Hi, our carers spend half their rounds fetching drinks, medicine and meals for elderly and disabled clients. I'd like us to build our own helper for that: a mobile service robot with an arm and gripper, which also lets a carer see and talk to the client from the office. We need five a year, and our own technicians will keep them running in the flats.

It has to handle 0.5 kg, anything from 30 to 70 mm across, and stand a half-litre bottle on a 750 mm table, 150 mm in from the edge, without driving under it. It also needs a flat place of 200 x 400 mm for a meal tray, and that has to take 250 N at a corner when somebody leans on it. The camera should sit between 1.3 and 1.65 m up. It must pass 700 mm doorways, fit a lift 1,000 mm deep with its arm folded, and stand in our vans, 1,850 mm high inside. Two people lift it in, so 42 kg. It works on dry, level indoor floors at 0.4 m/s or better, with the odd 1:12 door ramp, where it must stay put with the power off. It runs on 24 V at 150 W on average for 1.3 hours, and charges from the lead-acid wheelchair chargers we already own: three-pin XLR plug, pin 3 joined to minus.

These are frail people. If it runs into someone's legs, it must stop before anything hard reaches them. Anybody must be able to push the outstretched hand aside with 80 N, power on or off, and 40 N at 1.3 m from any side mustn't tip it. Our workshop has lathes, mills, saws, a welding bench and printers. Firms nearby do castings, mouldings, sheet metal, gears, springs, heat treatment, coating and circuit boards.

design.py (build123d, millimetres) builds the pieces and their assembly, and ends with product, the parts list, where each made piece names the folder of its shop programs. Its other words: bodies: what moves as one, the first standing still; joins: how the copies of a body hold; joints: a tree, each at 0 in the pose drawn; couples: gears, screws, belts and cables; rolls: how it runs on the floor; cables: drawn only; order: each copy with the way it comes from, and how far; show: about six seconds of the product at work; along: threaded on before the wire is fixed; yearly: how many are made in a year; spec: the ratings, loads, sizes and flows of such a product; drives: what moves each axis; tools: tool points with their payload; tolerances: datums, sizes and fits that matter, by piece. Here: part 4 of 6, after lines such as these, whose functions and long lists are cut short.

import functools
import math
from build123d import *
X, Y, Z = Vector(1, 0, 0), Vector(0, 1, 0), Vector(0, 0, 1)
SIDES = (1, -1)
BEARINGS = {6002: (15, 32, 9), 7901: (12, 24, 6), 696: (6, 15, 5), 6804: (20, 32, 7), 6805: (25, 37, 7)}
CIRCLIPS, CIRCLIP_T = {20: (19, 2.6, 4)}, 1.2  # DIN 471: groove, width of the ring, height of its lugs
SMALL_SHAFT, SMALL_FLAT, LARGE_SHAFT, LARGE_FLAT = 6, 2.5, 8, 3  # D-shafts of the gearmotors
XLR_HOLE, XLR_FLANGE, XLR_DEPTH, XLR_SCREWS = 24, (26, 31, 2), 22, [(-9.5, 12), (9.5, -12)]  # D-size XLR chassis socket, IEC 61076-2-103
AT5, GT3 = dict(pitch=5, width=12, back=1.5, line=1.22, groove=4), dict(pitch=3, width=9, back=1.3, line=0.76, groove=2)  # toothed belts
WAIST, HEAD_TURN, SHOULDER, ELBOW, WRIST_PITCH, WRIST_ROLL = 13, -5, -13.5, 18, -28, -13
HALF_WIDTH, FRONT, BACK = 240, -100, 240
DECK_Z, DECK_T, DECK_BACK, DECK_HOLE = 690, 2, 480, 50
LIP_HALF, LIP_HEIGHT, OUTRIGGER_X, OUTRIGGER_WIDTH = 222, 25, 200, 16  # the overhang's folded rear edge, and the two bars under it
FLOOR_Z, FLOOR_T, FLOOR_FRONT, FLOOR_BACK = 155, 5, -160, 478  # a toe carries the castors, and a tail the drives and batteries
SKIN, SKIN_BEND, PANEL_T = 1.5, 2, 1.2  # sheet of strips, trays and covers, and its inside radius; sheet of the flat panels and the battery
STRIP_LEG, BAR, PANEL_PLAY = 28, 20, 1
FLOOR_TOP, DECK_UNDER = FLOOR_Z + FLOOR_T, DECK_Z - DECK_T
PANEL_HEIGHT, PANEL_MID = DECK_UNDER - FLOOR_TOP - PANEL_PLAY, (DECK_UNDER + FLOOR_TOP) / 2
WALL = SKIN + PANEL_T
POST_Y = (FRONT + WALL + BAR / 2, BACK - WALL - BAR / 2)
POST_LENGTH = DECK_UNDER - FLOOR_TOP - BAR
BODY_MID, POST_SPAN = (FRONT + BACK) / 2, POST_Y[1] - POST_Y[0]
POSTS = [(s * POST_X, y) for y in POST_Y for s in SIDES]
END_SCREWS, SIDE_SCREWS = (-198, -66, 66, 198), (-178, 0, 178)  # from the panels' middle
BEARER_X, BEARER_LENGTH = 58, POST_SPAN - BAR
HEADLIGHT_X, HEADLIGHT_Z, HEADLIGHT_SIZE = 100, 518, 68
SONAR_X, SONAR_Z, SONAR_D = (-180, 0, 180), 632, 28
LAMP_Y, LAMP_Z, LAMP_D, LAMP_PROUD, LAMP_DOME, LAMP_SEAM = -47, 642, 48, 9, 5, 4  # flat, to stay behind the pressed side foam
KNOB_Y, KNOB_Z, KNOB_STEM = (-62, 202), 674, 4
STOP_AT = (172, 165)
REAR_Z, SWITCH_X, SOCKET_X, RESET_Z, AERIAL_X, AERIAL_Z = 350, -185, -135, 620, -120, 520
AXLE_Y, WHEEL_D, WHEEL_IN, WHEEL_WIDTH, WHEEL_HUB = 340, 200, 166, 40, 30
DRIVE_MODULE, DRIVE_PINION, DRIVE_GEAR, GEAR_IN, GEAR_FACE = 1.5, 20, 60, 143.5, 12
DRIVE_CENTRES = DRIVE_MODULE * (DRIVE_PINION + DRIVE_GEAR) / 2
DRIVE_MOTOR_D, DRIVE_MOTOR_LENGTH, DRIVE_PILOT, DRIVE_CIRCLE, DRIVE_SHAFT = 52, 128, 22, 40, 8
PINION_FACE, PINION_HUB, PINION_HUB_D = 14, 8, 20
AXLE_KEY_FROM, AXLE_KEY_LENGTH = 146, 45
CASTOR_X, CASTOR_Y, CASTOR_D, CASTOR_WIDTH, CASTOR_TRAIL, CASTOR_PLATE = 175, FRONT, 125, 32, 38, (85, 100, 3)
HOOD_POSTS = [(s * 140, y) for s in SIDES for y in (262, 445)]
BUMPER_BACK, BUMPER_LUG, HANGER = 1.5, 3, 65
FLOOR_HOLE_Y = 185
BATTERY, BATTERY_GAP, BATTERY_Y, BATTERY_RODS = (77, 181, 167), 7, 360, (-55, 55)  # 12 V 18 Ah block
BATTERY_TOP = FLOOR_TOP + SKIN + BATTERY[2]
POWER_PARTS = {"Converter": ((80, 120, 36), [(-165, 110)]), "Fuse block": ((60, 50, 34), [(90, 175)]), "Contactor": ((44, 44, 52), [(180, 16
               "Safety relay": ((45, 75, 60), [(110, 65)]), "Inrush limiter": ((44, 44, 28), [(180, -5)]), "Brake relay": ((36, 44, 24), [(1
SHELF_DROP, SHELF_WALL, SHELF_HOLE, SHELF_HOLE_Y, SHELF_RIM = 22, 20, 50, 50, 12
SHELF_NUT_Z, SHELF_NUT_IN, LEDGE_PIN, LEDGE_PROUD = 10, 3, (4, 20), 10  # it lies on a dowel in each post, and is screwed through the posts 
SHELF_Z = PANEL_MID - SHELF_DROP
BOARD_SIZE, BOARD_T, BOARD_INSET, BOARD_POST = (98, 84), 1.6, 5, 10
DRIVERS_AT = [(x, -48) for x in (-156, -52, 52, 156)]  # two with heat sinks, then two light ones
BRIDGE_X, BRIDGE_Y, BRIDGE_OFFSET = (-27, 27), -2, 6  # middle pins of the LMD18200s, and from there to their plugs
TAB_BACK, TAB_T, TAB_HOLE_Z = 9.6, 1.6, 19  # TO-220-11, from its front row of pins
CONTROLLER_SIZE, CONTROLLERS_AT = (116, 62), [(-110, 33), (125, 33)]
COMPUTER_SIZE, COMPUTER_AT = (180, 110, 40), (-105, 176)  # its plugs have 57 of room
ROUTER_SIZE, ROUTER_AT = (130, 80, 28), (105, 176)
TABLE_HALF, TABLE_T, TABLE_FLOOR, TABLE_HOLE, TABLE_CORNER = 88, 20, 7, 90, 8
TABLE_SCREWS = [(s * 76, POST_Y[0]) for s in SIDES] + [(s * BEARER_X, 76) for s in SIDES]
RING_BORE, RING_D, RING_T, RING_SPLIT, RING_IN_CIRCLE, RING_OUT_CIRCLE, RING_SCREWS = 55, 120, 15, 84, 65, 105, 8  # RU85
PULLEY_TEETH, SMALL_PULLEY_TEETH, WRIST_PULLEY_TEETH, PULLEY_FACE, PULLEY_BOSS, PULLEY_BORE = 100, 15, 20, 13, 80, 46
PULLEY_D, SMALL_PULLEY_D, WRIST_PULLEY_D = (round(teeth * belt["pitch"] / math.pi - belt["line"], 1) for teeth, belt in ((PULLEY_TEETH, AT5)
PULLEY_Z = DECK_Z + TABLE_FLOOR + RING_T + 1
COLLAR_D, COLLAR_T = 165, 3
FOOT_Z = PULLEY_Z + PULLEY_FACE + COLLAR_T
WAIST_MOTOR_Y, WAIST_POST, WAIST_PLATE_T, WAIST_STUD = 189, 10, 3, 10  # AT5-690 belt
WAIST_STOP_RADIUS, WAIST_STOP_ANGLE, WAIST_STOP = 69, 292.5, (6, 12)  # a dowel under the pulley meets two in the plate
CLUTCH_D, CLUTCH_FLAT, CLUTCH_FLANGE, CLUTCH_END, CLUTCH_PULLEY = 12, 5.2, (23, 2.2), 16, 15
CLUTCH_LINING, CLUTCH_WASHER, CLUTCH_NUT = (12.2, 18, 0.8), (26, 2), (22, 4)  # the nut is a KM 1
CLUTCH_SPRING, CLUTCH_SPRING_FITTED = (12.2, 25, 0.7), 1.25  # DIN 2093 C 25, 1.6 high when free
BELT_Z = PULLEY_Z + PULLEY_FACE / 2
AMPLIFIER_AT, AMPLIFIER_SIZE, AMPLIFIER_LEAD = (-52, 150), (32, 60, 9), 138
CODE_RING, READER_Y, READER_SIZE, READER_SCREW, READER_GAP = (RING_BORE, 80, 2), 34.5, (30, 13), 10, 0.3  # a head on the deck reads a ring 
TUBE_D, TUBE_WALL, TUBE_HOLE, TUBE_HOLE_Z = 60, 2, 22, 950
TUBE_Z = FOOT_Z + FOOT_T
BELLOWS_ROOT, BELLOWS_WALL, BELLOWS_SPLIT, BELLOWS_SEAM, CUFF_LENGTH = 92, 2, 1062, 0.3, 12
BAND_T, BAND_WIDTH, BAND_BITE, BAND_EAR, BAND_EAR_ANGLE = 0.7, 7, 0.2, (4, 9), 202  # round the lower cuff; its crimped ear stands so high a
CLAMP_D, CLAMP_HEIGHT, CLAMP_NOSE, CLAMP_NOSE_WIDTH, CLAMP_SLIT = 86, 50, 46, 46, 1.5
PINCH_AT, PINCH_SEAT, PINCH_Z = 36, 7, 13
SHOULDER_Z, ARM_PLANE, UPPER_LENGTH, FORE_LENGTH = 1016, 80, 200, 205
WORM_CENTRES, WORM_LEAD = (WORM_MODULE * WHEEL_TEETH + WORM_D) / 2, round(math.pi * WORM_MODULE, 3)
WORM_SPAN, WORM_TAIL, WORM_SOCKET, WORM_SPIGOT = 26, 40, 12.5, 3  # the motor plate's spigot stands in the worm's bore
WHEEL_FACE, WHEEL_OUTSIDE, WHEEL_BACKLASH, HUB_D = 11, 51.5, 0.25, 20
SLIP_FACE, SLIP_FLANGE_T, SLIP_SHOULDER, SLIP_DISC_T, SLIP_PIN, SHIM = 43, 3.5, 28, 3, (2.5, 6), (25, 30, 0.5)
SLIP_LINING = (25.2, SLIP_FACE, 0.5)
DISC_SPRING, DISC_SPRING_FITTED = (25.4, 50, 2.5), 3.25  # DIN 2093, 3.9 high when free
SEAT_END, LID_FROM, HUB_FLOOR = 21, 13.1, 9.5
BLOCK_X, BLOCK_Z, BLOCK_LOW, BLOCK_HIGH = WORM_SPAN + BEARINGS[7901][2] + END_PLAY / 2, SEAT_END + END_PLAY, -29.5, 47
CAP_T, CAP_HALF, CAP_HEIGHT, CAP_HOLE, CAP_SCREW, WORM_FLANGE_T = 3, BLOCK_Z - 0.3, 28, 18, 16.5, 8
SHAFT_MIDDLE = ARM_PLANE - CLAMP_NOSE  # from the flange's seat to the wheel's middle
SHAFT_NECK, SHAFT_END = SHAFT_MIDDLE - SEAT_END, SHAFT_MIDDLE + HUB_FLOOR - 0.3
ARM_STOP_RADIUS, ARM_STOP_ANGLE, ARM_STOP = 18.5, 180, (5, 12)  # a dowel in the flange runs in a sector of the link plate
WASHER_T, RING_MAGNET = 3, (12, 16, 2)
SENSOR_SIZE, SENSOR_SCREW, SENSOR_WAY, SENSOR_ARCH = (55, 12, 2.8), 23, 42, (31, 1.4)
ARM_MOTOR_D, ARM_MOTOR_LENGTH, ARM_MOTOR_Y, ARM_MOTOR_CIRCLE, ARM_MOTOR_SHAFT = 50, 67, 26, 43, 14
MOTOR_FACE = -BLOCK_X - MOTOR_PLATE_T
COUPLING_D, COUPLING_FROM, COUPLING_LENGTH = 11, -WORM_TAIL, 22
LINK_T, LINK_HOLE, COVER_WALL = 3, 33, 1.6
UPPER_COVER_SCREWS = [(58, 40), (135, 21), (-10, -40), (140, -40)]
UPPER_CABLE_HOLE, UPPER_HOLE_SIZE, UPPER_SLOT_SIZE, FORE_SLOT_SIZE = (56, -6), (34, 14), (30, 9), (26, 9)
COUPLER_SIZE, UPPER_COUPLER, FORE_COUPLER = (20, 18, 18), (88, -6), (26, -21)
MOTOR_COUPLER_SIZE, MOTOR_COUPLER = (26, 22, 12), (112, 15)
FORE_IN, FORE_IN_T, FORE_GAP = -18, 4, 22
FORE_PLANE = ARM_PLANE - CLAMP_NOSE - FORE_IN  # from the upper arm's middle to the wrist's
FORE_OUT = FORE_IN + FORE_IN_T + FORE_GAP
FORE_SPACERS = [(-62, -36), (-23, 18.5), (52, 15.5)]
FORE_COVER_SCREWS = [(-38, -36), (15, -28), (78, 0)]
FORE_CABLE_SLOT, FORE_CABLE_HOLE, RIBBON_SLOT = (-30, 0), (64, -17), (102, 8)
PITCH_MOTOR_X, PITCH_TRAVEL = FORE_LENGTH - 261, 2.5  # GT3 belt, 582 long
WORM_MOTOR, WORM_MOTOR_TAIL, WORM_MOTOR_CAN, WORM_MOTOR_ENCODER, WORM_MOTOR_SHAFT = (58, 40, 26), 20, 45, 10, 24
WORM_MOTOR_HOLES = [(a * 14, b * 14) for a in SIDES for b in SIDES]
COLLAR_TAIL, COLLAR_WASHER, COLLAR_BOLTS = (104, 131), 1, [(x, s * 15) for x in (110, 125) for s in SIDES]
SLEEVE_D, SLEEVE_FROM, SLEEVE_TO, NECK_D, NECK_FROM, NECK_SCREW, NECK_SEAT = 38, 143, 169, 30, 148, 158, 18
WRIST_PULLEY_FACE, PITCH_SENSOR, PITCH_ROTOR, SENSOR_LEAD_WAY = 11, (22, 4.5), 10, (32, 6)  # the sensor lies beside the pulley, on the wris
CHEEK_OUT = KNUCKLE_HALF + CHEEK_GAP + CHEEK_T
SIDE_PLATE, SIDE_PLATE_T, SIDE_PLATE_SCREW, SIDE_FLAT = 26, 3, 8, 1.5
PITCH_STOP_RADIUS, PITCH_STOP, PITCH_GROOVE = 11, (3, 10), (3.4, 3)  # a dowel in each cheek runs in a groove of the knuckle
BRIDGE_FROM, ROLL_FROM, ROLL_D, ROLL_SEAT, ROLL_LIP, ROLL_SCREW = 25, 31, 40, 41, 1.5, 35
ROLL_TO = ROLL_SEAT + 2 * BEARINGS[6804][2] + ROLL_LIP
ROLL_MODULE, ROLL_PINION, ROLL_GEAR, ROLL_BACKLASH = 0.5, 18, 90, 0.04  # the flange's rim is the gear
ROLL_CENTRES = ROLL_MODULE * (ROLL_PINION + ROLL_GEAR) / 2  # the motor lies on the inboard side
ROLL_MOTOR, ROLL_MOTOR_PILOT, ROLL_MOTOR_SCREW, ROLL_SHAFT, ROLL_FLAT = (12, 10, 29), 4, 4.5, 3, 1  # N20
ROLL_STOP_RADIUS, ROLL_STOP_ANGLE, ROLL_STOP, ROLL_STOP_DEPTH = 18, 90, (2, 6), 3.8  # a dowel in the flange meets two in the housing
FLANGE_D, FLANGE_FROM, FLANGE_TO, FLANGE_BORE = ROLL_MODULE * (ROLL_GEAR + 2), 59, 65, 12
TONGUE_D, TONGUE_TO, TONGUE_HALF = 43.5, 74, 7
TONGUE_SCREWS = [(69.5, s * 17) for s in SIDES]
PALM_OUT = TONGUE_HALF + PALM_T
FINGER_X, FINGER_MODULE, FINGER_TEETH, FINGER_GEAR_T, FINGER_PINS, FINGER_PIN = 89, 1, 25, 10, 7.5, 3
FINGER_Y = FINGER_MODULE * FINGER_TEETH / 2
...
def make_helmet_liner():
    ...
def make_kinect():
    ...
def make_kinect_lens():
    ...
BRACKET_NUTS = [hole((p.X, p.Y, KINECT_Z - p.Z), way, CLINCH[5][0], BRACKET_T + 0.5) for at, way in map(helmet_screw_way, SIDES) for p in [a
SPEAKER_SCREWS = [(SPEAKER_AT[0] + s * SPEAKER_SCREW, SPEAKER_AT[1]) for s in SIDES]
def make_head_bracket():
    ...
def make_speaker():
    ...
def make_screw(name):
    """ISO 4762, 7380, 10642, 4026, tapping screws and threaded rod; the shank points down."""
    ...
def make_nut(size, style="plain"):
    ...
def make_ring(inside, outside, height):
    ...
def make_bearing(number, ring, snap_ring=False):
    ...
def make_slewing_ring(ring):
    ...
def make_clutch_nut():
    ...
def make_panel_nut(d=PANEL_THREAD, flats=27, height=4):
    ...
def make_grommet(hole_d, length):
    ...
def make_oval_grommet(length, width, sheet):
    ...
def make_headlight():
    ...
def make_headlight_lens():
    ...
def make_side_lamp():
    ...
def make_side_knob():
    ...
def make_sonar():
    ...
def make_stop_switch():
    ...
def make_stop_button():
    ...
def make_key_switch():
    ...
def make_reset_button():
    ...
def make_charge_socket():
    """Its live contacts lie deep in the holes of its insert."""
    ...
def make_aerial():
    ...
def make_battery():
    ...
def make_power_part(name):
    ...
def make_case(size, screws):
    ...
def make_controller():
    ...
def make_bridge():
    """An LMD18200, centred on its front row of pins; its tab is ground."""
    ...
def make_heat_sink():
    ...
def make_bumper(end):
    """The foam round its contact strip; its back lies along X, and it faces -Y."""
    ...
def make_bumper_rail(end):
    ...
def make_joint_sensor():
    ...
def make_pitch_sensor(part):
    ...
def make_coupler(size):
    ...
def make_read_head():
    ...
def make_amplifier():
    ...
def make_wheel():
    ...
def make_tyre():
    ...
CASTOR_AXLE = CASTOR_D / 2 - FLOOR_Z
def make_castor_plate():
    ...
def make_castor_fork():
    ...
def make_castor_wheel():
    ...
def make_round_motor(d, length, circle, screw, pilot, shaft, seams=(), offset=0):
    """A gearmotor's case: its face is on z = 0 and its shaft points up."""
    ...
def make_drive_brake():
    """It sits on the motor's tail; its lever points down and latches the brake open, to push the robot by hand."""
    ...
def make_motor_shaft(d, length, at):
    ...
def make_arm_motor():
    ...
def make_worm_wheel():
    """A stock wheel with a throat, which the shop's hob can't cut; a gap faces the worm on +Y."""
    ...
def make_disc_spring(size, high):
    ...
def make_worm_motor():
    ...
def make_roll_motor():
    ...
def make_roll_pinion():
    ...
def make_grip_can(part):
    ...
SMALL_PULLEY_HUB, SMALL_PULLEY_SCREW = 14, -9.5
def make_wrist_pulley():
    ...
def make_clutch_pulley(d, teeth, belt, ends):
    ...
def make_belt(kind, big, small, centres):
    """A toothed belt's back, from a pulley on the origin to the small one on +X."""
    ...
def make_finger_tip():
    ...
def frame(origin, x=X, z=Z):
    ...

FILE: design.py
def spot(where, *point):
    return [round(v, 3) for v in (where * Pos(*point)).position]


def seats(where, holes, lift=0):
    """A screw in each of these holes, its head so far above the mouth."""
    return [where * Plane(h["at"] - h["along"] * lift, z_dir=-h["along"]).location for h in holes]


def on(where, points, z=0):
    return [where * Pos(x, y, z) for x, y in points]


def under(where, points, z=0):
    return [place * FLIP for place in on(where, points, z)]


def set_screw(where, z, tip, length):
    """A set screw on +X of a hub, its tip so far from the axis."""
    return where * frame((tip + length, 0, z), Z, X)


PLACES, BODIES = {}, {}


def stand(piece, body, *places):
    for place in places:
        PLACES.setdefault(piece, []).append(place)
        BODIES.setdefault(body, []).append(f"{piece}-{len(PLACES[piece])}")


def clutch(pulley, body, where):
    for piece, heights in (("Clutch sleeve", [0]), ("Clutch lining", [-CLUTCH_FACE, CLUTCH_PULLEY / 2]), (pulley, [0]), ("Clutch washer", [CLUTCH_FACE]),
                           ("Clutch spring", [CLUTCH_SPRING_Z]), ("Clutch nut, thread lock", [CLUTCH_SPRING_Z + CLUTCH_SPRING_FITTED])):
        stand(piece, body, *[where * Pos(0, 0, z) for z in heights])


def bearing(piece, outer_body, inner_body, *places):
    stand(f"{piece} outer ring", outer_body, *places)
    stand(f"{piece} inner ring", inner_body, *places)


GROUND, FLIP, OVER = Location(), Rot(180, 0, 0), Rot(0, 180, 0)
FLOOR, DECK, SHELF = Pos(0, 0, FLOOR_Z), Pos(0, 0, DECK_Z), Pos(0, 0, SHELF_Z)
FRONT_WALL, REAR_WALL = frame((0, FRONT + WALL, PANEL_MID), X, -Y), frame((0, BACK - WALL, PANEL_MID), -X, Y)
DRIVES = {side: frame((0, AXLE_Y, WHEEL_D / 2), s * Y, s * X) for side, s in zip(("left", "right"), SIDES)}
CASTORS = {side: Pos(s * CASTOR_X, CASTOR_Y, FLOOR_Z) for side, s in zip(("left", "right"), SIDES)}
COLUMN = Rot(0, 0, WAIST)
WAIST_MOTOR = frame((0, WAIST_MOTOR_Y, DECK_Z + WAIST_POST), -Y)
HEAD = Rot(0, 0, WAIST + HEAD_TURN)
BRACKET = HEAD * Pos(0, 0, KINECT_Z) * OVER
ROOT = COLUMN * frame((0, 0, SHOULDER_Z), -Y, -X)
UPPER = ROOT * Pos(0, 0, ARM_PLANE) * Rot(0, 0, SHOULDER)
FORE = UPPER * Pos(UPPER_LENGTH, 0, FORE_PLANE) * Rot(0, 0, ELBOW)
KNUCKLE = FORE * Pos(FORE_LENGTH, 0, 0)
WRIST = KNUCKLE * Rot(0, 0, WRIST_PITCH)
ROLL = WRIST * frame((0, 0, 0), Y, X)
HAND = ROLL * Rot(0, 0, WRIST_ROLL)
GRIP = HAND * frame((0, 0, 0), Z, X)

# Frame and panels
stand("Floor plate", "base", FLOOR)
stand("Post", "base", *[Pos(x, y, FLOOR_TOP) * Rot(0, 0, 180 * (y > 0)) for x, y in POSTS])
stand("Post screw", "base", *under(FLOOR, POSTS))
stand("Post stud", "base", *on(GROUND, POSTS, FLOOR_TOP + POST_LENGTH + 38))
RAILS = [Pos(0, y, DECK_UNDER - BAR / 2) * Rot(0, 0, 180 * (y > 0)) for y in POST_Y]
stand("Cross rail", "base", *RAILS)
stand("Bearer", "base", *[Pos(s * BEARER_X, BODY_MID, DECK_UNDER - BAR / 2) for s in SIDES])
stand("Bearer screw", "base", *[p for rail in RAILS for p in seats(rail, RAIL_HOLES[2:4])])
stand("Outrigger", "base", *[Pos(s * OUTRIGGER_X, POST_Y[1] + BAR / 2, DECK_UNDER - BAR / 2) for s in SIDES])
stand("Outrigger screw", "base", *seats(RAILS[1], RAIL_HOLES[-2:]))
stand("Deck", "base", DECK * OVER)
stand("Lip spacer", "base", *seats(DECK * OVER, LIP_HOLES, -DECK_T - SKIN_BEND))
stand("Lip screw", "base", *seats(DECK * OVER, LIP_HOLES))
stand("Deck washer", "base", *on(DECK, POSTS))
stand("Dome nut", "base", *on(DECK, POSTS, 2.5))
stand("Front panel", "base", FRONT_WALL)
stand("Rear panel", "base", REAR_WALL)
stand("Side panel", "base", *[frame((s * (HALF_WIDTH - SKIN - PANEL_T / 2) - PANEL_T / 2, BODY_MID, PANEL_MID), Y, X) for s in SIDES])
STRIPS = [frame((s * HALF_WIDTH, y, PANEL_MID), s * X, way) for y, way in ((FRONT, Y), (BACK, -Y)) for s in SIDES]
stand("Corner strip", "base", *STRIPS)
stand("Panel screw", "base", *[p for strip in STRIPS for p in under(strip, [(-STRIP_SCREW, z) for z in END_SCREWS]) + seats(strip, STRIP_HOLES)])
stand("Hood post", "base", *on(FLOOR, HOOD_POSTS, FLOOR_T))
stand("Wheel hood", "base", Pos(0, 0, HOOD_TOP) * OVER)
stand("Hood screw", "base", *on(GROUND, HOOD_POSTS, HOOD_TOP))
BUMPER_PLACES = {"Front": [Pos(0, FLOOR_FRONT, FLOOR_TOP)], "Side": [frame((s * HALF_WIDTH, SIDE_BUMPER_Y, FLOOR_Z), -s * Y, -Z) for s in SIDES],
                 "Rear": [Pos(0, FLOOR_BACK, FLOOR_Z - HANGER) * FLIP]}
for end, places in BUMPER_PLACES.items():
    stand(f"{end} bumper", "base", *places)
    stand(f"{end} bumper rail", "base", *places)
    stand("Hanger screw" if end == "Rear" else "Bumper screw", "base", *[p for place in places for p in on(place, BUMPER_SCREWS[end], BUMPER_LUG)])
stand("Bumper hanger", "base", *on(FLOOR, HANGERS, -HANGER))
stand("Hanger screw", "base", *on(FLOOR, HANGERS, FLOOR_T))

# Lamps, sensors and switches
HEADLIGHTS = on(FRONT_WALL, [(s * HEADLIGHT_X, HEADLIGHT_Z - PANEL_MID) for s in SIDES], PANEL_T)
SONARS = on(FRONT_WALL, [(x, SONAR_Z - PANEL_MID) for x in SONAR_X], PANEL_T)
LAMPS = [frame((s * (HALF_WIDTH - SKIN), LAMP_Y, LAMP_Z), Y, s * X) for s in SIDES]
SWITCH, RESET, SOCKET = on(REAR_WALL, [*REAR_DEVICES, SOCKET_AT], PANEL_T)
AERIAL, STOP = REAR_WALL * Pos(AERIAL_X, AERIAL_Z - PANEL_MID, PANEL_T), DECK * Pos(*STOP_AT)
stand("Headlight", "base", *HEADLIGHTS)
stand("Headlight lens", "base", *[p * Pos(0, 0, 3) for p in HEADLIGHTS])
stand("Ultrasonic sensor", "base", *SONARS)
stand("Side lamp", "base", *LAMPS)
stand("Side knob", "base", *[frame((s * (HALF_WIDTH - SKIN), y, KNOB_Z), Y, s * X) for s in SIDES for y in KNOB_Y])
stand("Knob nut", "base", *[p * Pos(0, 0, -PANEL_T) * FLIP for p in PLACES["Side knob"]])
stand("Key switch", "base", SWITCH)
stand("Charge socket", "base", SOCKET)
stand("Socket screw", "base", *on(SOCKET, XLR_SCREWS, XLR_FLANGE[2]))
stand("Socket nut", "base", *under(SOCKET, XLR_SCREWS, -PANEL_T))
stand("Reset button", "base", RESET)
stand("Aerial", "base", AERIAL)
stand("Aerial nut", "base", AERIAL * Pos(0, 0, -PANEL_T) * FLIP)
stand("Emergency stop switch", "base", STOP)
stand("Emergency stop button", "base", STOP * Pos(0, 0, 17))
stand("Panel nut", "base", *[p * Pos(0, 0, -PANEL_T) * FLIP for p in (*HEADLIGHTS, *SONARS, *LAMPS, SWITCH, RESET)], STOP * Pos(0, 0, -DECK_T) * FLIP)

# Supply and electronics
BATTERIES = [Pos(s * (BATTERY[0] + BATTERY_GAP) / 2, BATTERY_Y, FLOOR_TOP + SKIN) * Rot(0, 0, 90 - s * 90) for s in SIDES]
stand("Battery tray", "base", Pos(0, BATTERY_Y, FLOOR_TOP))
stand("Battery", "base", *BATTERIES)
stand("Battery clamp", "base", Pos(0, BATTERY_Y, BATTERY_TOP))
stand("Battery rod", "base", *on(GROUND, BATTERY_BOLTS, COVER_POST_Z + 8))
stand("Battery nut", "base", *under(FLOOR, BATTERY_BOLTS), *on(GROUND, BATTERY_BOLTS, BATTERY_TOP + SKIN))
stand("Cover post", "base", *on(GROUND, BATTERY_BOLTS, COVER_POST_Z))
stand("Battery cover", "base", Pos(0, 0, BATTERY_COVER_TOP) * OVER)
stand("Battery cover screw", "base", *on(GROUND, BATTERY_BOLTS, BATTERY_COVER_TOP))
stand("Battery grommet", "base", *on(REAR_WALL, BATTERY_WAYS, PANEL_T))
for name, (_, places) in POWER_PARTS.items():
    stand(name, "base", *on(FLOOR, places, FLOOR_T))
    stand("Lug screw", "base", *on(FLOOR, power_screws(name), FLOOR_T + 2))
stand("Shelf", "base", SHELF)
stand("Ledge pin", "base", *[frame((s * (SHELF_HALF + LEDGE_PIN[1] - LEDGE_PROUD), y, LEDGE_Z), Y, -s * X) for y in SHELF_NUT_Y for s in SIDES])
stand("Shelf nut", "base", *[p * Pos(0, 0, -SKIN) * FLIP for p in seats(SHELF, SHELF_HOLES)])
stand("Shelf screw", "base", *seats(SHELF, SHELF_HOLES, BAR))
stand("Shelf grommet", "base", SHELF * Pos(0, SHELF_HOLE_Y, SKIN))
stand("Board standoff", "base", *on(SHELF, BOARD_POSTS))
stand("Driver board", "base", *on(SHELF, DRIVERS_AT[:2], BOARD_POST))
stand("Light driver board", "base", *on(SHELF, DRIVERS_AT[2:], BOARD_POST))
BRIDGES = [p for board in PLACES["Driver board"] for p in on(board, [(x, BRIDGE_Y) for x in BRIDGE_X], BOARD_T)]
stand("Bridge", "base", *BRIDGES)
stand("Heat sink", "base", *BRIDGES)
stand("Heat sink screw", "base", *[p * frame((0, TAB_BACK - TAB_T, TAB_HOLE_Z), X, -Y) for p in BRIDGES])
for piece, at in zip(("Controller", "Arm controller"), CONTROLLERS_AT):
    stand(piece, "base", SHELF * Pos(*at, BOARD_POST))
stand("Board screw", "base", *on(SHELF, BOARD_POSTS, BOARD_POST + BOARD_T))
stand("Computer", "base", *on(SHELF, [COMPUTER_AT], SKIN))
stand("Router", "base", *on(SHELF, [ROUTER_AT], SKIN))
stand("Case screw", "base", *under(SHELF, CASE_SCREWS))
stand("Floor grommet", "base", FLOOR * Pos(0, FLOOR_HOLE_Y, FLOOR_T))

# Wheels
for side, unit in DRIVES.items():
    wheel, rotor = f"{side} wheel", f"{side} motor"
    motor = unit * Pos(DRIVE_CENTRES, 0, 0)
    pinion = motor * Rot(0, 0, 180 / DRIVE_PINION)
    ends = [unit * Pos(0, 0, AXLE_ENDS[0]) * FLIP, unit * Pos(0, 0, WHEEL_IN + WHEEL_HUB)]
    stand("Axle housing", "base", unit)
    stand("Drive motor", "base", motor * Pos(0, 0, DRIVE_FACE))
    stand("Drive brake", "base", motor * Pos(0, 0, DRIVE_FACE - DRIVE_MOTOR_LENGTH))
    stand("Drive motor screw, thread lock", "base", *seats(unit, HOUSING_SUNK))
    stand("Drive motor shaft", rotor, pinion * Pos(0, 0, DRIVE_FACE))
    stand("Drive pinion", rotor, pinion)
    stand("Pinion set screw, thread lock", rotor, set_screw(pinion, PINION_TO - PINION_HUB / 2, DRIVE_SHAFT / 2 - 0.5, 6))
    bearing("Axle bearing", "base", wheel, unit * Pos(0, 0, AXLE_SEATS[0]) * FLIP, unit * Pos(0, 0, AXLE_SEATS[1]))
    for piece in ("Axle", "Axle gear", "Wheel", "Tyre"):
        stand(piece, wheel, unit)
    stand("Axle key", wheel, unit * Pos(0, 0, AXLE_KEY_FROM + AXLE_KEY_LENGTH / 2))
    stand("End washer", wheel, *ends)
    stand("End screw, thread lock", wheel, *[p * Pos(0, 0, WASHER_T) for p in ends])
stand("Housing screw", "base", *seats(FLOOR, FLOOR_SUNK))
for side, castor in CASTORS.items():
    stand("Castor plate", "base", castor)
    stand("Castor fork", f"{side} fork", castor)
    stand("Castor wheel", f"{side} castor", castor * frame((0, CASTOR_TRAIL, CASTOR_AXLE), Y, X))
stand("Castor screw", "base", *on(FLOOR, CASTOR_BOLTS, FLOOR_T))
stand("Castor nut", "base", *under(FLOOR, CASTOR_BOLTS, -CASTOR_PLATE[2]))

# Waist and column
COVER, FOOT, TUBE = Pos(0, 0, COVER_TOP) * OVER, COLUMN * Pos(0, 0, FOOT_Z), COLUMN * Pos(0, 0, TUBE_Z)
CLAMPS = [COLUMN * Pos(0, 0, SHOULDER_Z), HEAD * Pos(0, 0, KINECT_Z - BRACKET_T - CLAMP_HEIGHT / 2) * Rot(0, 0, -90)]
stand("Turntable plate", "base", DECK)
stand("Turntable screw", "base", *on(DECK, TABLE_SCREWS, TABLE_SEAT))
stand("Waist bearing outer ring", "base", DECK * Pos(0, 0, TABLE_FLOOR))
stand("Waist bearing inner ring", "column", COLUMN * DECK * Pos(0, 0, TABLE_FLOOR))
stand("Ring screw", "base", *seats(DECK, TABLE_RING_HOLES, RING_T - 5.4))
stand("Waist pulley", "column", COLUMN * Pos(0, 0, PULLEY_Z))
stand("Waist stop pin", "base", *on(DECK, TABLE_STOPS, TABLE_T - WAIST_STOP_DEPTH))
stand("Waist stop pin", "column", COLUMN * Pos(*polar(WAIST_STOP_RADIUS, WAIST_STOP_ANGLE), PULLEY_Z - WAIST_STOP_PROUD))
stand("Pulley flange", "column", FOOT * Pos(0, 0, -COLLAR_T))
stand("Column foot", "column", FOOT)
stand("Foot screw", "column", *on(FOOT, FOOT_SCREWS, FOOT_SEAT))
stand("Column tube", "column", TUBE)
stand("Tube screw, thread lock", "column", *seats(TUBE, TUBE_HOLES[:-1]))
stand("Tube grommet", "column", COLUMN * frame((-TUBE_D / 2, 0, TUBE_HOLE_Z), Y, -X))
stand("Waist post", "base", *on(DECK, WAIST_STUDS))
stand("Waist motor plate", "base", Pos(0, WAIST_MOTOR_Y, DECK_Z + WAIST_POST))
stand("Waist plate screw", "base", *[p * Pos(0, 0, WAIST_POST + WAIST_PLATE_T) for p in PLACES["Waist post"]])
stand("Worm gearmotor", "base", WAIST_MOTOR)
stand("Gearmotor screw, thread lock", "base", *on(WAIST_MOTOR, WORM_MOTOR_HOLES, WAIST_PLATE_T))
stand("Worm gearmotor shaft", "waist motor", WAIST_MOTOR)
clutch("Small pulley", "waist motor", WAIST_MOTOR * Pos(0, 0, BELT_Z - DECK_Z - WAIST_POST) * FLIP)
stand("Waist belt", "base", frame((0, 0, BELT_Z), Y))
stand("Belt cover", "base", COVER)
stand("Belt cover screw", "base", *seats(COVER, COVER_HOLES))
stand("Sensor amplifier", "base", Pos(*AMPLIFIER_AT, COVER_TOP))
stand("Amplifier screw", "base", *under(GROUND, AMPLIFIER_SCREWS, COVER_TOP - SKIN))
stand("Read head", "base", DECK)
stand("Read head screw", "base", *under(GROUND, READER_SCREWS, DECK_UNDER))
stand("Code ring", "column", COLUMN * DECK * Pos(0, 0, TABLE_FLOOR - CODE_RING[2]))
stand("Lower bellows", "column", COLUMN)
stand("Bellows band clamp", "column", FOOT * Pos(0, 0, (CUFF_LENGTH - BAND_WIDTH) / 2) * Rot(0, 0, BAND_EAR_ANGLE))
stand("Upper bellows", "column", COLUMN)
stand("Column clamp", "column", *CLAMPS)
stand("Pinch screw", "column", *[p for clamp in CLAMPS for p in seats(clamp, PINCH_TAPPED, PINCH_SEAT + CLAMP_SLIT / 2)])

# Head
stand("Head bracket", "column", BRACKET)
stand("Bracket screw, thread lock", "column", *seats(CLAMPS[1], CLAMP_TAPPED, BRACKET_T))
stand("Bracket nut", "column", *[p * Pos(0, 0, -BRACKET_T) * FLIP for p in seats(BRACKET, BRACKET_NUTS)])
stand("Helmet screw", "column", *seats(BRACKET, BRACKET_NUTS, HELMET_PAD))
for piece in ("Helmet shell", "Helmet liner", "Chin bar", "Chin button", "Visor", "Left pivot cover", "Right pivot cover"):
    stand(piece, "column", HEAD)
stand("Kinect", "column", HEAD * Pos(0, 0, KINECT_Z))
stand("Kinect lens", "column", *[HEAD * frame((x, 3 - KINECT_FRONT, KINECT_Z + KINECT[2] / 2), X, -Y) for x in KINECT_LENSES])
stand("Kinect screw", "column", *on(BRACKET, KINECT_SCREWS, BRACKET_T))
stand("Speaker", "column", HEAD * Pos(*SPEAKER_AT, KINECT_Z))
stand("Speaker screw", "column", *on(BRACKET, SPEAKER_SCREWS, BRACKET_T))

# Shoulder and elbow
BLOCKS = [UPPER, UPPER * Pos(UPPER_LENGTH, 0, 0) * FLIP]
SHAFTS = [ROOT * Pos(0, 0, CLAMP_NOSE), FORE * Pos(0, 0, FORE_IN) * FLIP]
WORMS = [block * frame((0, WORM_CENTRES, 0), Y, X) for block in BLOCKS]
MOTOR_PLATE = UPPER * frame((MOTOR_FACE, 0, 0), -Z, X)
for block, shaft, worm, wheel_body, worm_body, s in zip(BLOCKS, SHAFTS, WORMS, ("column", "forearm"), ("shoulder worm", "elbow worm"), SIDES):
    middle, end = shaft * Pos(0, 0, SHAFT_MIDDLE), shaft * Pos(0, 0, SHAFT_MIDDLE + HUB_FLOOR)
    stand("Gear block", "upper arm", block)
    stand("Gear lid", "upper arm", block)
    stand("Joint shaft", wheel_body, shaft)
    stand("Joint key", wheel_body, shaft * Pos(0, 0, JOINT_KEY_Z))
    stand("Arm stop pin", wheel_body, shaft * Pos(*polar(ARM_STOP_RADIUS, ARM_STOP_ANGLE), SHAFT_NECK - ARM_STOP[1] - 0.4))
    stand("Slip hub", wheel_body, middle)
    stand("Worm wheel", wheel_body, block)
    stand("Slip lining", wheel_body, *[middle * Pos(0, 0, z) for z in (-DISC_FROM, WHEEL_FACE / 2)])
    stand("Slip pin", wheel_body, *seats(middle, HUB_PIN_HOLES, SLIP_PIN_PROUD - SLIP_PIN[1]))
    stand("Slip disc", wheel_body, middle * Rot(0, 0, 90))
    stand("Disc spring", wheel_body, middle * Pos(0, 0, DISC_TO))
    stand("Spring shim", wheel_body, middle * Pos(0, 0, SHIM_Z))
    stand("Adjusting plug", wheel_body, middle)
    stand("End washer", wheel_body, end)
    stand("End screw, thread lock", wheel_body, end * Pos(0, 0, WASHER_T))
    stand("Sensor magnet", wheel_body, middle * Pos(0, 0, ADJUSTER_TO - RING_MAGNET[2]))
    stand("Joint sensor", "upper arm", block * Pos(0, 0, BLOCK_Z))
    stand("Joint sensor screw", "upper arm", *seats(block, LID_TAPPED, SENSOR_SIZE[2]))
    bearing("Joint bearing", "upper arm", wheel_body, middle * Pos(0, 0, NEAR_BEARING) * FLIP, middle * Pos(0, 0, FAR_BEARING))
    stand("Worm", worm_body, worm)
    bearing("Worm bearing", "upper arm", worm_body, worm * FLIP * Pos(0, 0, WORM_REAR), worm * Pos(0, 0, WORM_SPAN))
    stand("Arm motor", "upper arm", MOTOR_PLATE * Pos(0, s * ARM_MOTOR_Y, 0) * Rot(0, 0, 90 - s * 90))
    stand("Arm motor shaft", worm_body, UPPER * frame((MOTOR_FACE, s * WORM_CENTRES, 0), s * Y, X))
stand("Shoulder flange screw, thread lock", "column", *on(SHAFTS[0], SHAFT_SCREWS, SHAFT_SEAT))
stand("Elbow flange screw, thread lock", "forearm", *on(SHAFTS[1], SHAFT_SCREWS, SHAFT_SEAT))
CAPS = [block * frame((BLOCK_X, WORM_CENTRES, 0), Z, X) for block in BLOCKS]
ELBOW_DRIVE = UPPER * frame((0, -WORM_CENTRES, 0), -Y, X)
INNER_LINK, OUTER_LINK = UPPER * Pos(0, 0, -LINK_OUT), UPPER * Pos(0, 0, BLOCK_Z)
stand("Worm cap", "upper arm", *CAPS)
stand("Tie screw", "upper arm", *[p for cap in CAPS for p in on(cap, CAP_SCREWS, CAP_T)])
stand("Worm flange", "upper arm", CAPS[1] * Pos(0, 0, -2 * BLOCK_X - WORM_FLANGE_T))
stand("Motor plate", "upper arm", MOTOR_PLATE)
stand("Arm motor screw, thread lock", "upper arm", *seats(MOTOR_PLATE, MOTOR_PLATE_SUNK))
stand("Elbow rod", "elbow worm", ELBOW_DRIVE)
stand("Coupling", "elbow worm", ELBOW_DRIVE * Pos(0, 0, COUPLING_FROM))
stand("Upper inner plate", "upper arm", INNER_LINK)
stand("Upper arm grommet", "upper arm", INNER_LINK * Pos(*UPPER_CABLE_HOLE, LINK_T))
stand("Lead coupler", "upper arm", INNER_LINK * Pos(*UPPER_COUPLER, LINK_T))
stand("Motor coupler", "upper arm", INNER_LINK * Pos(*MOTOR_COUPLER, LINK_T))
stand("Upper outer plate", "upper arm", OUTER_LINK)
stand("Inner link screw", "upper arm", *seats(INNER_LINK, INNER_LINK_HOLES))

stand("Outer link screw", "upper arm", *seats(OUTER_LINK, OUTER_LINK_HOLES[:len(LINK_SCREWS)]))
stand("Upper arm cover", "upper arm", UPPER)
stand("Upper cover screw", "upper arm", *on(UPPER, UPPER_COVER_SCREWS, UPPER_SIDE))

# Forearm and wrist
PITCH_MOTOR, PITCH_PULLEY, PITCH_SHAFT = FORE * Pos(PITCH_MOTOR_X, 0, FORE_FACE) * FLIP, FORE * Pos(PITCH_MOTOR_X, 0, 0), WRIST * Rot(0, 0, -90)
SIDE_PLATES = [PITCH_SHAFT * turn * Pos(0, 0, CHEEK_OUT) for turn in (GROUND, FLIP)]
stand("Forearm inner plate", "forearm", FORE * Pos(0, 0, FORE_IN))
stand("Forearm grommet", "forearm", FORE * Pos(*FORE_CABLE_SLOT, FORE_IN + FORE_IN_T) * Rot(0, 0, 90))
stand("Lead coupler", "forearm", FORE * Pos(*FORE_COUPLER, FORE_IN + FORE_IN_T))
stand("Forearm outer plate", "forearm", FORE * Pos(0, 0, FORE_OUT))
stand("Forearm spacer", "forearm", *on(FORE, FORE_SPACERS, FORE_IN + FORE_IN_T))
stand("Spacer screw", "forearm", *under(FORE, FORE_SPACERS, FORE_IN), *on(FORE, FORE_SPACERS, FORE_FACE))
stand("Worm gearmotor", "forearm", PITCH_MOTOR)
stand("Gearmotor screw, thread lock", "forearm", *on(PITCH_MOTOR, WORM_MOTOR_HOLES, LINK_T))
stand("Worm gearmotor shaft", "pitch motor", PITCH_MOTOR)
clutch("Pitch motor pulley", "pitch motor", PITCH_PULLEY * FLIP)
stand("Wrist pulley", "wrist", PITCH_SHAFT)
stand("Pulley set screw, thread lock", "wrist", set_screw(PITCH_SHAFT, SMALL_PULLEY_SCREW, SMALL_FLAT, 4))
for piece, body, place in (("Pitch sensor", "forearm", KNUCKLE), ("Pitch sensor rotor", "wrist", PITCH_SHAFT)):
    stand(piece, body, place * Pos(0, 0, PULLEY_ROOM[1] - PITCH_SENSOR[1]))
stand("Wrist belt", "forearm", PITCH_PULLEY)
stand("Wrist collar", "forearm", FORE)
stand("Collar washer", "forearm", *on(FORE, COLLAR_BOLTS, FORE_FACE))
stand("Collar screw", "forearm", *on(FORE, COLLAR_BOLTS, FORE_FACE + COLLAR_WASHER))
stand("Forearm cover", "forearm", FORE)
stand("Forearm cover screw", "forearm", *on(FORE, FORE_COVER_SCREWS, FORE_COVER_SEAT))
stand("Wrist knuckle", "forearm", KNUCKLE)
stand("Neck screw", "forearm", *[FORE * turn * Pos(NECK_SCREW, 0, NECK_SEAT) for turn in (GROUND, FLIP)])
bearing("Pitch bearing", "forearm", "wrist", *[KNUCKLE * turn * Pos(0, 0, PITCH_BEARING) for turn in (GROUND, FLIP)])
stand("Wrist shaft", "wrist", PITCH_SHAFT)
stand("Wrist fork", "wrist", WRIST)
stand("Pitch stop pin", "wrist", *[WRIST * turn * Pos(PITCH_STOP_RADIUS, 0, CHEEK_OUT - PITCH_STOP[1]) for turn in (GROUND, FLIP)])
stand("Wrist side plate", "wrist", *SIDE_PLATES)
stand("Side plate screw", "wrist", *[p for plate in SIDE_PLATES for p in on(plate, [(s * SIDE_PLATE_SCREW, 0) for s in SIDES], SIDE_PLATE_T)])
stand("Roll housing", "wrist", ROLL)
stand("Roll housing screw", "wrist", *seats(ROLL, ROLL_HOLES))
stand("Cable tie", "wrist", *[ROLL * Pos(0, 0, z) for z in (39, 50)])
ROLL_DRIVE = ROLL * Pos(0, -ROLL_CENTRES, 0) * Rot(0, 0, 90 - WRIST_ROLL * ROLL_GEAR / ROLL_PINION)
stand("Roll motor", "wrist", ROLL * Pos(0, -ROLL_CENTRES, ROLL_MOTOR_FACE))
stand("Roll motor screw, thread lock", "wrist", *on(ROLL, EAR_HOLES, ROLL_TO))
stand("Roll motor shaft", "roll motor", ROLL_DRIVE * Pos(0, 0, ROLL_MOTOR_FACE))
stand("Roll pinion", "roll motor", ROLL_DRIVE)
stand("Roll stop pin", "wrist", *on(ROLL, ROLL_STOPS, ROLL_TO - ROLL_STOP_DEPTH))
stand("Roll stop pin", "hand", HAND * Pos(*polar(ROLL_STOP_RADIUS, ROLL_STOP_ANGLE), FLANGE_FROM + ROLL_STOP_DEPTH - ROLL_STOP[1]))
bearing("Roll bearing", "wrist", "hand", *[ROLL * Pos(0, 0, ROLL_SEAT + k * BEARINGS[6804][2]) for k in (1, 0)])
stand("Hand flange", "hand", HAND)
stand("Circlip", "hand", HAND * Pos(0, 0, ROLL_SEAT - CIRCLIP_T))

# Gripper
FINGERS = {"right finger": GRIP * Pos(FINGER_X, -FINGER_Y, 0), "left finger": GRIP * Pos(FINGER_X, FINGER_Y, 0)}
GRIP_FACE = FINGERS["right finger"] * Pos(0, 0, PALM_OUT)
stand("Palm plate", "hand", GRIP * Pos(0, 0, TONGUE_HALF), GRIP * Pos(0, 0, -PALM_OUT))
stand("Palm screw", "hand", *on(GRIP, TONGUE_SCREWS, PALM_OUT), *under(GRIP, TONGUE_SCREWS, -PALM_OUT))
stand("Gripper gearhead", "hand", GRIP_FACE * FLIP)
stand("Gripper motor", "hand", GRIP_FACE * Pos(0, 0, GRIP_MOTOR[0][1]))
stand("Gripper encoder", "hand", GRIP_FACE * Pos(0, 0, GRIP_MOTOR[0][1] + GRIP_MOTOR[1][1]))
stand("Gripper motor screw, thread lock", "hand", *under(GRIP, GRIP_SCREWS, TONGUE_HALF))
stand("Gripper motor shaft", "right finger", GRIP_FACE * FLIP)
stand("Finger pivot", "left finger", FINGERS["left finger"] * Pos(0, 0, -PALM_OUT))
for (body, pivot), turn in zip(FINGERS.items(), (FLIP, GROUND)):
    plates = [pivot * turn * Pos(0, 0, z) for z in (FINGER_GEAR_T / 2, -FINGER_GEAR_T / 2 - FINGER_T)]
    spacer = pivot * turn * Pos(*polar(FINGER_SPACER, FINGER_SPLAY))
    stand("Finger gear", body, pivot * Rot(0, 0, -90))
    stand("Finger set screw, thread lock", body, set_screw(pivot, 0, LARGE_FLAT, 6))
    stand("Finger plate", body, *plates)
    stand("Finger dowel", body, *on(pivot, [(0, s * FINGER_PINS) for s in SIDES], -FINGER_GEAR_T / 2 - FINGER_T))
    stand("Finger spacer", body, spacer * Pos(0, 0, -FINGER_GEAR_T / 2))
    stand("Finger screw", body, *[spacer * way * Pos(0, 0, FINGER_GEAR_T / 2 + FINGER_T) for way in (GROUND, FLIP)])
    stand("Finger tip", body, *[p * Pos(*FINGERTIP, FINGER_T / 2) * Rot(0, 0, -FINGER_HOOK) for p in plates])
BOTTLE = GRIP * Pos(BOTTLE_X, 0, BOTTLE_FOOT)
stand("Bottle", "bottle", BOTTLE)
stand("Bottle cap", "bottle", BOTTLE * Pos(0, 0, BOTTLE_HEIGHT))


def placed(piece, shape):
    return [place * shape for place in PLACES[piece]]


DARK = "blackened steel"
SCREWS = {
    "Post stud": ("ROD M12x60",),
    "Post screw": ("ISO4762 M8x20",),
    "Bearer screw": ("ISO10642 M6x35",),
    "Outrigger screw": ("ISO4762 M8x40",),
    "Lip screw": ("ISO7380 M5x16", DARK),
    "Bumper screw": ("ISO7380 M4x8", DARK),
    "Hanger screw": ("ISO7380 M8x20", DARK),
    "Socket screw": ("ISO7380 M3x8", DARK),
    "Panel screw": ("ISO7380 M4x10", DARK),
    "Hood screw": ("ISO7380 M4x8", DARK),
    "Battery rod": ("ROD M6x200",),
    "Battery cover screw": ("ISO7380 M6x10", DARK),
    "Lug screw": ("ISO7380 M4x6",),
    "Shelf screw": ("ISO10642 M4x25",),
    "Board screw": ("ISO7380 M3x6",),
    "Heat sink screw": ("ISO7380 M3x6",),
    "Case screw": ("ISO7380 M4x8",),
    "Drive motor screw, thread lock": ("ISO10642 M4x14",),
    "Pinion set screw, thread lock": ("ISO4026 M4x6",),
    "End screw, thread lock": ("ISO10642 M4x14",),
    "Housing screw": ("ISO10642 M5x16",),
    "Castor screw": ("ISO7380 M8x20", DARK),
    "Turntable screw": ("ISO4762 M6x35", DARK),
    "Ring screw": ("ISO4762 M5x16",),
    "Foot screw": ("ISO4762 M5x35",),
    "Tube screw, thread lock": ("ISO7380 M5x10",),
    "Waist plate screw": ("ISO7380 M4x10",),
    "Gearmotor screw, thread lock": ("ISO7380 M4x8",),
    "Pulley set screw, thread lock": ("ISO4026 M3x4",),
    "Belt cover screw": ("ISO7380 M4x8",),
    "Amplifier screw": ("ISO7380 M3x6",),
    "Read head screw": ("ISO7380 M3x6",),
    "Pinch screw": ("ISO4762 M5x25", DARK),
    "Bracket screw, thread lock": ("ISO7380 M5x10", DARK),
    "Helmet screw": ("ISO7380 M5x25", DARK),
    "Kinect screw": ("ISO7380 M4x8", DARK),
    "Speaker screw": ("ISO7380 M4x8", DARK),
    "Joint sensor screw": ("ISO10642 M3x8", DARK),
    "Shoulder flange screw, thread lock": ("ISO4762 M4x10",),
    "Elbow flange screw, thread lock": ("ISO4762 M4x8",),
    "Tie screw": ("ISO4762 M4x75",),
    "Arm motor screw, thread lock": ("ISO10642 M4x16",),
    "Inner link screw": ("ISO10642 M4x10", DARK),
    "Outer link screw": ("ISO10642 M4x10", DARK),
    "Upper cover screw": ("ISO7380 M3x5", DARK),
    "Spacer screw": ("ISO10642 M4x10", DARK),
    "Collar screw": ("ISO7380 M3x30",),
    "Forearm cover screw": ("ISO7380 M3x6", DARK),
    "Neck screw": ("TAPPING 2.9x9.5", DARK),
    "Side plate screw": ("TAPPING 2.9x9.5",),
    "Roll housing screw": ("TAPPING 2.9x13",),
    "Roll motor screw, thread lock": ("ISO4762 M1.6x4",),
    "Palm screw": ("ISO7380 M3x8",),
    "Gripper motor screw, thread lock": ("ISO10642 M3x8",),
    "Finger set screw, thread lock": ("ISO4026 M4x6",),
    "Finger screw": ("ISO7380 M3x6",),
}


def screws(piece):
    return placed(piece, make_screw(SCREWS[piece][0]))


if __name__ == "__main__":
    assembly = Compound(children=[
        *placed("Floor plate", make_floor_plate()),  # Floor plate
        *placed("Post", make_post()),  # Post
        *placed("Cross rail", make_cross_rail()),  # Cross rail
        *placed("Bearer", make_bearer()),  # Bearer
        *placed("Outrigger", make_outrigger()),  # Outrigger
        *placed("Deck", make_deck()),  # Deck
        *placed("Front panel", make_front_panel()),  # Front panel
        *placed("Rear panel", make_rear_panel()),  # Rear panel
        *placed("Side panel", make_side_panel()),  # Side panel
        *placed("Corner strip", make_corner_strip()),  # Corner strip
        *placed("Wheel hood", make_wheel_hood()),  # Wheel hood
        *placed("Shelf", make_shelf()),  # Shelf
        *placed("Battery tray", make_battery_tray()),  # Battery tray
        *placed("Battery clamp", make_battery_clamp()),  # Battery clamp
        *placed("Battery cover", make_battery_cover()),  # Battery cover
        *placed("Driver board", make_driver_board()),  # Driver board
        *placed("Light driver board", make_driver_board()),  # Light driver board
        *placed("Axle housing", make_axle_housing()),  # Axle housing
        *placed("Axle", make_axle()),  # Axle
        *placed("Axle gear", make_axle_gear()),  # Axle gear
        *placed("Drive pinion", make_drive_pinion()),  # Drive pinion
        *placed("End washer", make_end_washer()),  # End washer
        *placed("Turntable plate", make_turntable_plate()),  # Turntable plate
        *placed("Waist pulley", make_waist_pulley()),  # Waist pulley
        *placed("Pulley flange", make_pulley_flange()),  # Pulley flange
        *placed("Column foot", make_column_foot()),  # Column foot
        *placed("Column tube", make_column_tube()),  # Column tube
        *placed("Column clamp", make_column_clamp()),  # Column clamp
        *placed("Waist motor plate", make_waist_motor_plate()),  # Waist motor plate
        *placed("Clutch sleeve", make_clutch_sleeve()),  # Clutch sleeve
        *placed("Clutch washer", make_clutch_washer()),  # Clutch washer
        *placed("Belt cover", make_belt_cover()),  # Belt cover
        *placed("Head bracket", make_head_bracket()),  # Head bracket
        *placed("Gear block", make_gear_block()),  # Gear block
        *placed("Gear lid", make_gear_lid()),  # Gear lid
        *placed("Joint shaft", make_joint_shaft()),  # Joint shaft
        *placed("Worm", make_worm()),  # Worm
        *placed("Slip hub", make_slip_hub()),  # Slip hub
        *placed("Slip disc", make_slip_disc()),  # Slip disc
        *placed("Adjusting plug", make_adjusting_plug()),  # Adjusting plug
        *placed("Worm cap", make_worm_cap()),  # Worm cap
        *placed("Worm flange", make_worm_flange()),  # Worm flange
        *placed("Motor plate", make_motor_plate()),  # Motor plate
        *placed("Elbow rod", make_elbow_rod()),  # Elbow rod
        *placed("Coupling", make_coupling()),  # Coupling
        *placed("Upper inner plate", make_upper_inner_plate()),  # Upper inner plate
        *placed("Upper outer plate", make_upper_outer_plate()),  # Upper outer plate
        *placed("Upper arm cover", make_upper_arm_cover()),  # Upper arm cover
        *placed("Forearm inner plate", make_forearm_inner_plate()),  # Forearm inner plate
        *placed("Forearm outer plate", make_forearm_outer_plate()),  # Forearm outer plate
        *placed("Forearm cover", make_forearm_cover()),  # Forearm cover
        *placed("Wrist collar", make_wrist_collar()),  # Wrist collar
        *placed("Wrist knuckle", make_wrist_knuckle()),  # Wrist knuckle
        *placed("Wrist fork", make_wrist_fork()),  # Wrist fork
        *placed("Wrist shaft", make_wrist_shaft()),  # Wrist shaft
        *placed("Wrist side plate", make_wrist_side_plate()),  # Wrist side plate
        *placed("Roll housing", make_roll_housing()),  # Roll housing
        *placed("Hand flange", make_hand_flange()),  # Hand flange
        *placed("Palm plate", make_palm_plate()),  # Palm plate
        *placed("Finger plate", make_finger_plate()),  # Finger plate
        *placed("Finger gear", make_finger_gear()),  # Finger gear
        *placed("Helmet shell", make_helmet_shell()),  # Helmet shell
        *placed("Helmet liner", make_helmet_liner()),  # Helmet liner
        *placed("Chin bar", make_chin_bar()),  # Chin bar
        *placed("Chin button", make_chin_button()),  # Chin button
        *placed("Visor", make_visor()),  # Visor
        *placed("Left pivot cover", make_pivot_cover(1)),  # Left pivot cover
        *placed("Right pivot cover", make_pivot_cover(-1)),  # Right pivot cover
        *placed("Kinect", make_kinect()),  # Kinect
        *placed("Kinect lens", make_kinect_lens()),  # Kinect lens
        *placed("Speaker", make_speaker()),  # Speaker
        *placed("Lower bellows", make_lower_bellows()),  # Lower bellows
        *placed("Bellows band clamp", make_band_clamp()),  # Bellows band clamp
        *placed("Upper bellows", make_upper_bellows()),  # Upper bellows
        *placed("Headlight", make_headlight()),  # Headlight
        *placed("Headlight lens", make_headlight_lens()),  # Headlight lens
        *placed("Side lamp", make_side_lamp()),  # Side lamp
        *placed("Side knob", make_side_knob()),  # Side knob
        *placed("Knob nut", make_nut(KNOB_STEM)),  # Knob nut
        *placed("Ultrasonic sensor", make_sonar()),  # Ultrasonic sensor
        *placed("Front bumper", make_bumper("Front")),  # Front bumper
        *placed("Front bumper rail", make_bumper_rail("Front")),  # Front bumper rail
        *placed("Side bumper", make_bumper("Side")),  # Side bumper
        *placed("Side bumper rail", make_bumper_rail("Side")),  # Side bumper rail
        *placed("Rear bumper", make_bumper("Rear")),  # Rear bumper
        *placed("Rear bumper rail", make_bumper_rail("Rear")),  # Rear bumper rail
        *placed("Emergency stop switch", make_stop_switch()),  # Emergency stop switch
        *placed("Emergency stop button", make_stop_button()),  # Emergency stop button
        *placed("Key switch", make_key_switch()),  # Key switch
        *placed("Charge socket", make_charge_socket()),  # Charge socket
        *placed("Reset button", make_reset_button()),  # Reset button
        *placed("Aerial", make_aerial()),  # Aerial
        *placed("Panel nut", make_panel_nut()),  # Panel nut
        *placed("Aerial nut", make_nut(8, "thin")),  # Aerial nut
        *placed("Socket nut", make_nut(3)),  # Socket nut
        *placed("Battery", make_battery()),  # Battery
        *placed("Converter", make_power_part("Converter")),  # Converter
        *placed("Fuse block", make_power_part("Fuse block")),  # Fuse block
        *placed("Contactor", make_power_part("Contactor")),  # Contactor
        *placed("Safety relay", make_power_part("Safety relay")),  # Safety relay
        *placed("Inrush limiter", make_power_part("Inrush limiter")),  # Inrush limiter
        *placed("Brake relay", make_power_part("Brake relay")),  # Brake relay
        *placed("Bridge", make_bridge()),  # Bridge
        *placed("Heat sink", make_heat_sink()),  # Heat sink
        *placed("Controller", make_controller()),  # Controller
        *placed("Arm controller", make_controller()),  # Arm controller
        *placed("Computer", make_case(COMPUTER_SIZE, COMPUTER_FEET)),  # Computer
        *placed("Router", make_case(ROUTER_SIZE, ROUTER_FEET)),  # Router
        *placed("Sensor amplifier", make_amplifier()),  # Sensor amplifier
        *placed("Read head", make_read_head()),  # Read head
        *placed("Code ring", make_ring(*CODE_RING)),  # Code ring
        *placed("Joint sensor", make_joint_sensor()),  # Joint sensor
        *placed("Sensor magnet", make_ring(*RING_MAGNET)),  # Sensor magnet
        *placed("Pitch sensor", make_pitch_sensor("case")),  # Pitch sensor
        *placed("Pitch sensor rotor", make_pitch_sensor("rotor")),  # Pitch sensor rotor
        *placed("Lead coupler", make_coupler(COUPLER_SIZE)),  # Lead coupler
        *placed("Motor coupler", make_coupler(MOTOR_COUPLER_SIZE)),  # Motor coupler
        *placed("Shelf grommet", make_grommet(SHELF_HOLE, 8)),  # Shelf grommet
        *placed("Floor grommet", make_grommet(SHELF_HOLE, 8)),  # Floor grommet
        *placed("Battery grommet", make_grommet(TUBE_HOLE, 7)),  # Battery grommet
        *placed("Tube grommet", make_grommet(TUBE_HOLE, 7)),  # Tube grommet
        *placed("Upper arm grommet", make_oval_grommet(*UPPER_HOLE_SIZE, LINK_T)),  # Upper arm grommet
        *placed("Forearm grommet", make_oval_grommet(*FORE_SLOT_SIZE, FORE_IN_T)),  # Forearm grommet
        *placed("Drive motor", make_round_motor(DRIVE_MOTOR_D, DRIVE_MOTOR_LENGTH, DRIVE_CIRCLE, 4, DRIVE_PILOT, DRIVE_SHAFT, [42, 110])),  # Drive motor
        *placed("Drive brake", make_drive_brake()),  # Drive brake
        *placed("Drive motor shaft", make_motor_shaft(DRIVE_SHAFT, PINION_TO - DRIVE_FACE, DRIVE_SHAFT / 2 - 0.5)),  # Drive motor shaft
        *placed("Wheel", make_wheel()),  # Wheel
        *placed("Tyre", make_tyre()),  # Tyre
        *placed("Castor plate", make_castor_plate()),  # Castor plate
        *placed("Castor fork", make_castor_fork()),  # Castor fork
        *placed("Castor wheel", make_castor_wheel()),  # Castor wheel
        *placed("Worm gearmotor", make_worm_motor()),  # Worm gearmotor
        *placed("Worm gearmotor shaft", make_motor_shaft(LARGE_SHAFT, WORM_MOTOR_SHAFT, LARGE_FLAT)),  # Worm gearmotor shaft
        *placed("Arm motor", make_arm_motor()),  # Arm motor
        *placed("Arm motor shaft", make_motor_shaft(SMALL_SHAFT, ARM_MOTOR_SHAFT, SMALL_FLAT)),  # Arm motor shaft
        *placed("Roll motor", make_roll_motor()),  # Roll motor

        *placed("Roll motor shaft", make_motor_shaft(ROLL_SHAFT, FLANGE_TO - ROLL_MOTOR_FACE, ROLL_FLAT)),  # Roll motor shaft
        *placed("Roll pinion", make_roll_pinion()),  # Roll pinion
        *placed("Gripper gearhead", make_round_motor(*GRIP_MOTOR[0], GRIP_CIRCLE, 3, 0, LARGE_SHAFT)),  # Gripper gearhead
        *placed("Gripper motor", make_grip_can(1)),  # Gripper motor
        *placed("Gripper encoder", make_grip_can(2)),  # Gripper encoder
        *placed("Gripper motor shaft", make_motor_shaft(LARGE_SHAFT, 2 * PALM_OUT, LARGE_FLAT)),  # Gripper motor shaft
        *placed("Worm wheel", make_worm_wheel()),  # Worm wheel
        *placed("Slip lining", make_ring(*SLIP_LINING)),  # Slip lining
        *placed("Disc spring", make_disc_spring(DISC_SPRING, DISC_SPRING_FITTED)),  # Disc spring
        *placed("Spring shim", make_ring(*SHIM)),  # Spring shim
        *placed("Clutch lining", make_ring(*CLUTCH_LINING)),  # Clutch lining
        *placed("Clutch spring", make_disc_spring(CLUTCH_SPRING, CLUTCH_SPRING_FITTED)),  # Clutch spring
        *placed("Clutch nut, thread lock", make_clutch_nut()),  # Clutch nut, thread lock
        *placed("Small pulley", make_clutch_pulley(SMALL_PULLEY_D, SMALL_PULLEY_TEETH, AT5, (True, True))),  # Small pulley
        *placed("Pitch motor pulley", make_clutch_pulley(WRIST_PULLEY_D, WRIST_PULLEY_TEETH, GT3, (False, True))),  # Pitch motor pulley
        *placed("Wrist pulley", make_wrist_pulley()),  # Wrist pulley
        *placed("Waist belt", make_belt(AT5, PULLEY_D, SMALL_PULLEY_D, WAIST_MOTOR_Y)),  # Waist belt
        *placed("Wrist belt", make_belt(GT3, WRIST_PULLEY_D, WRIST_PULLEY_D, FORE_LENGTH - PITCH_MOTOR_X)),  # Wrist belt
        *placed("Finger tip", make_finger_tip()),  # Finger tip
        *placed("Cable tie", make_ring(ROLL_D, ROLL_D + 2.4, 3.5)),  # Cable tie
        *placed("Waist bearing outer ring", make_slewing_ring("outer")),  # Waist bearing outer ring
        *placed("Waist bearing inner ring", make_slewing_ring("inner")),  # Waist bearing inner ring
        *placed("Axle bearing outer ring", make_bearing(6002, "outer", True)),  # Axle bearing outer ring
        *placed("Axle bearing inner ring", make_bearing(6002, "inner")),  # Axle bearing inner ring
        *placed("Joint bearing outer ring", make_bearing(6805, "outer")),  # Joint bearing outer ring
        *placed("Joint bearing inner ring", make_bearing(6805, "inner")),  # Joint bearing inner ring
        *placed("Worm bearing outer ring", make_bearing(7901, "outer")),  # Worm bearing outer ring
        *placed("Worm bearing inner ring", make_bearing(7901, "inner")),  # Worm bearing inner ring
        *placed("Pitch bearing outer ring", make_bearing(696, "outer")),  # Pitch bearing outer ring
        *placed("Pitch bearing inner ring", make_bearing(696, "inner")),  # Pitch bearing inner ring
        *placed("Roll bearing outer ring", make_bearing(6804, "outer")),  # Roll bearing outer ring
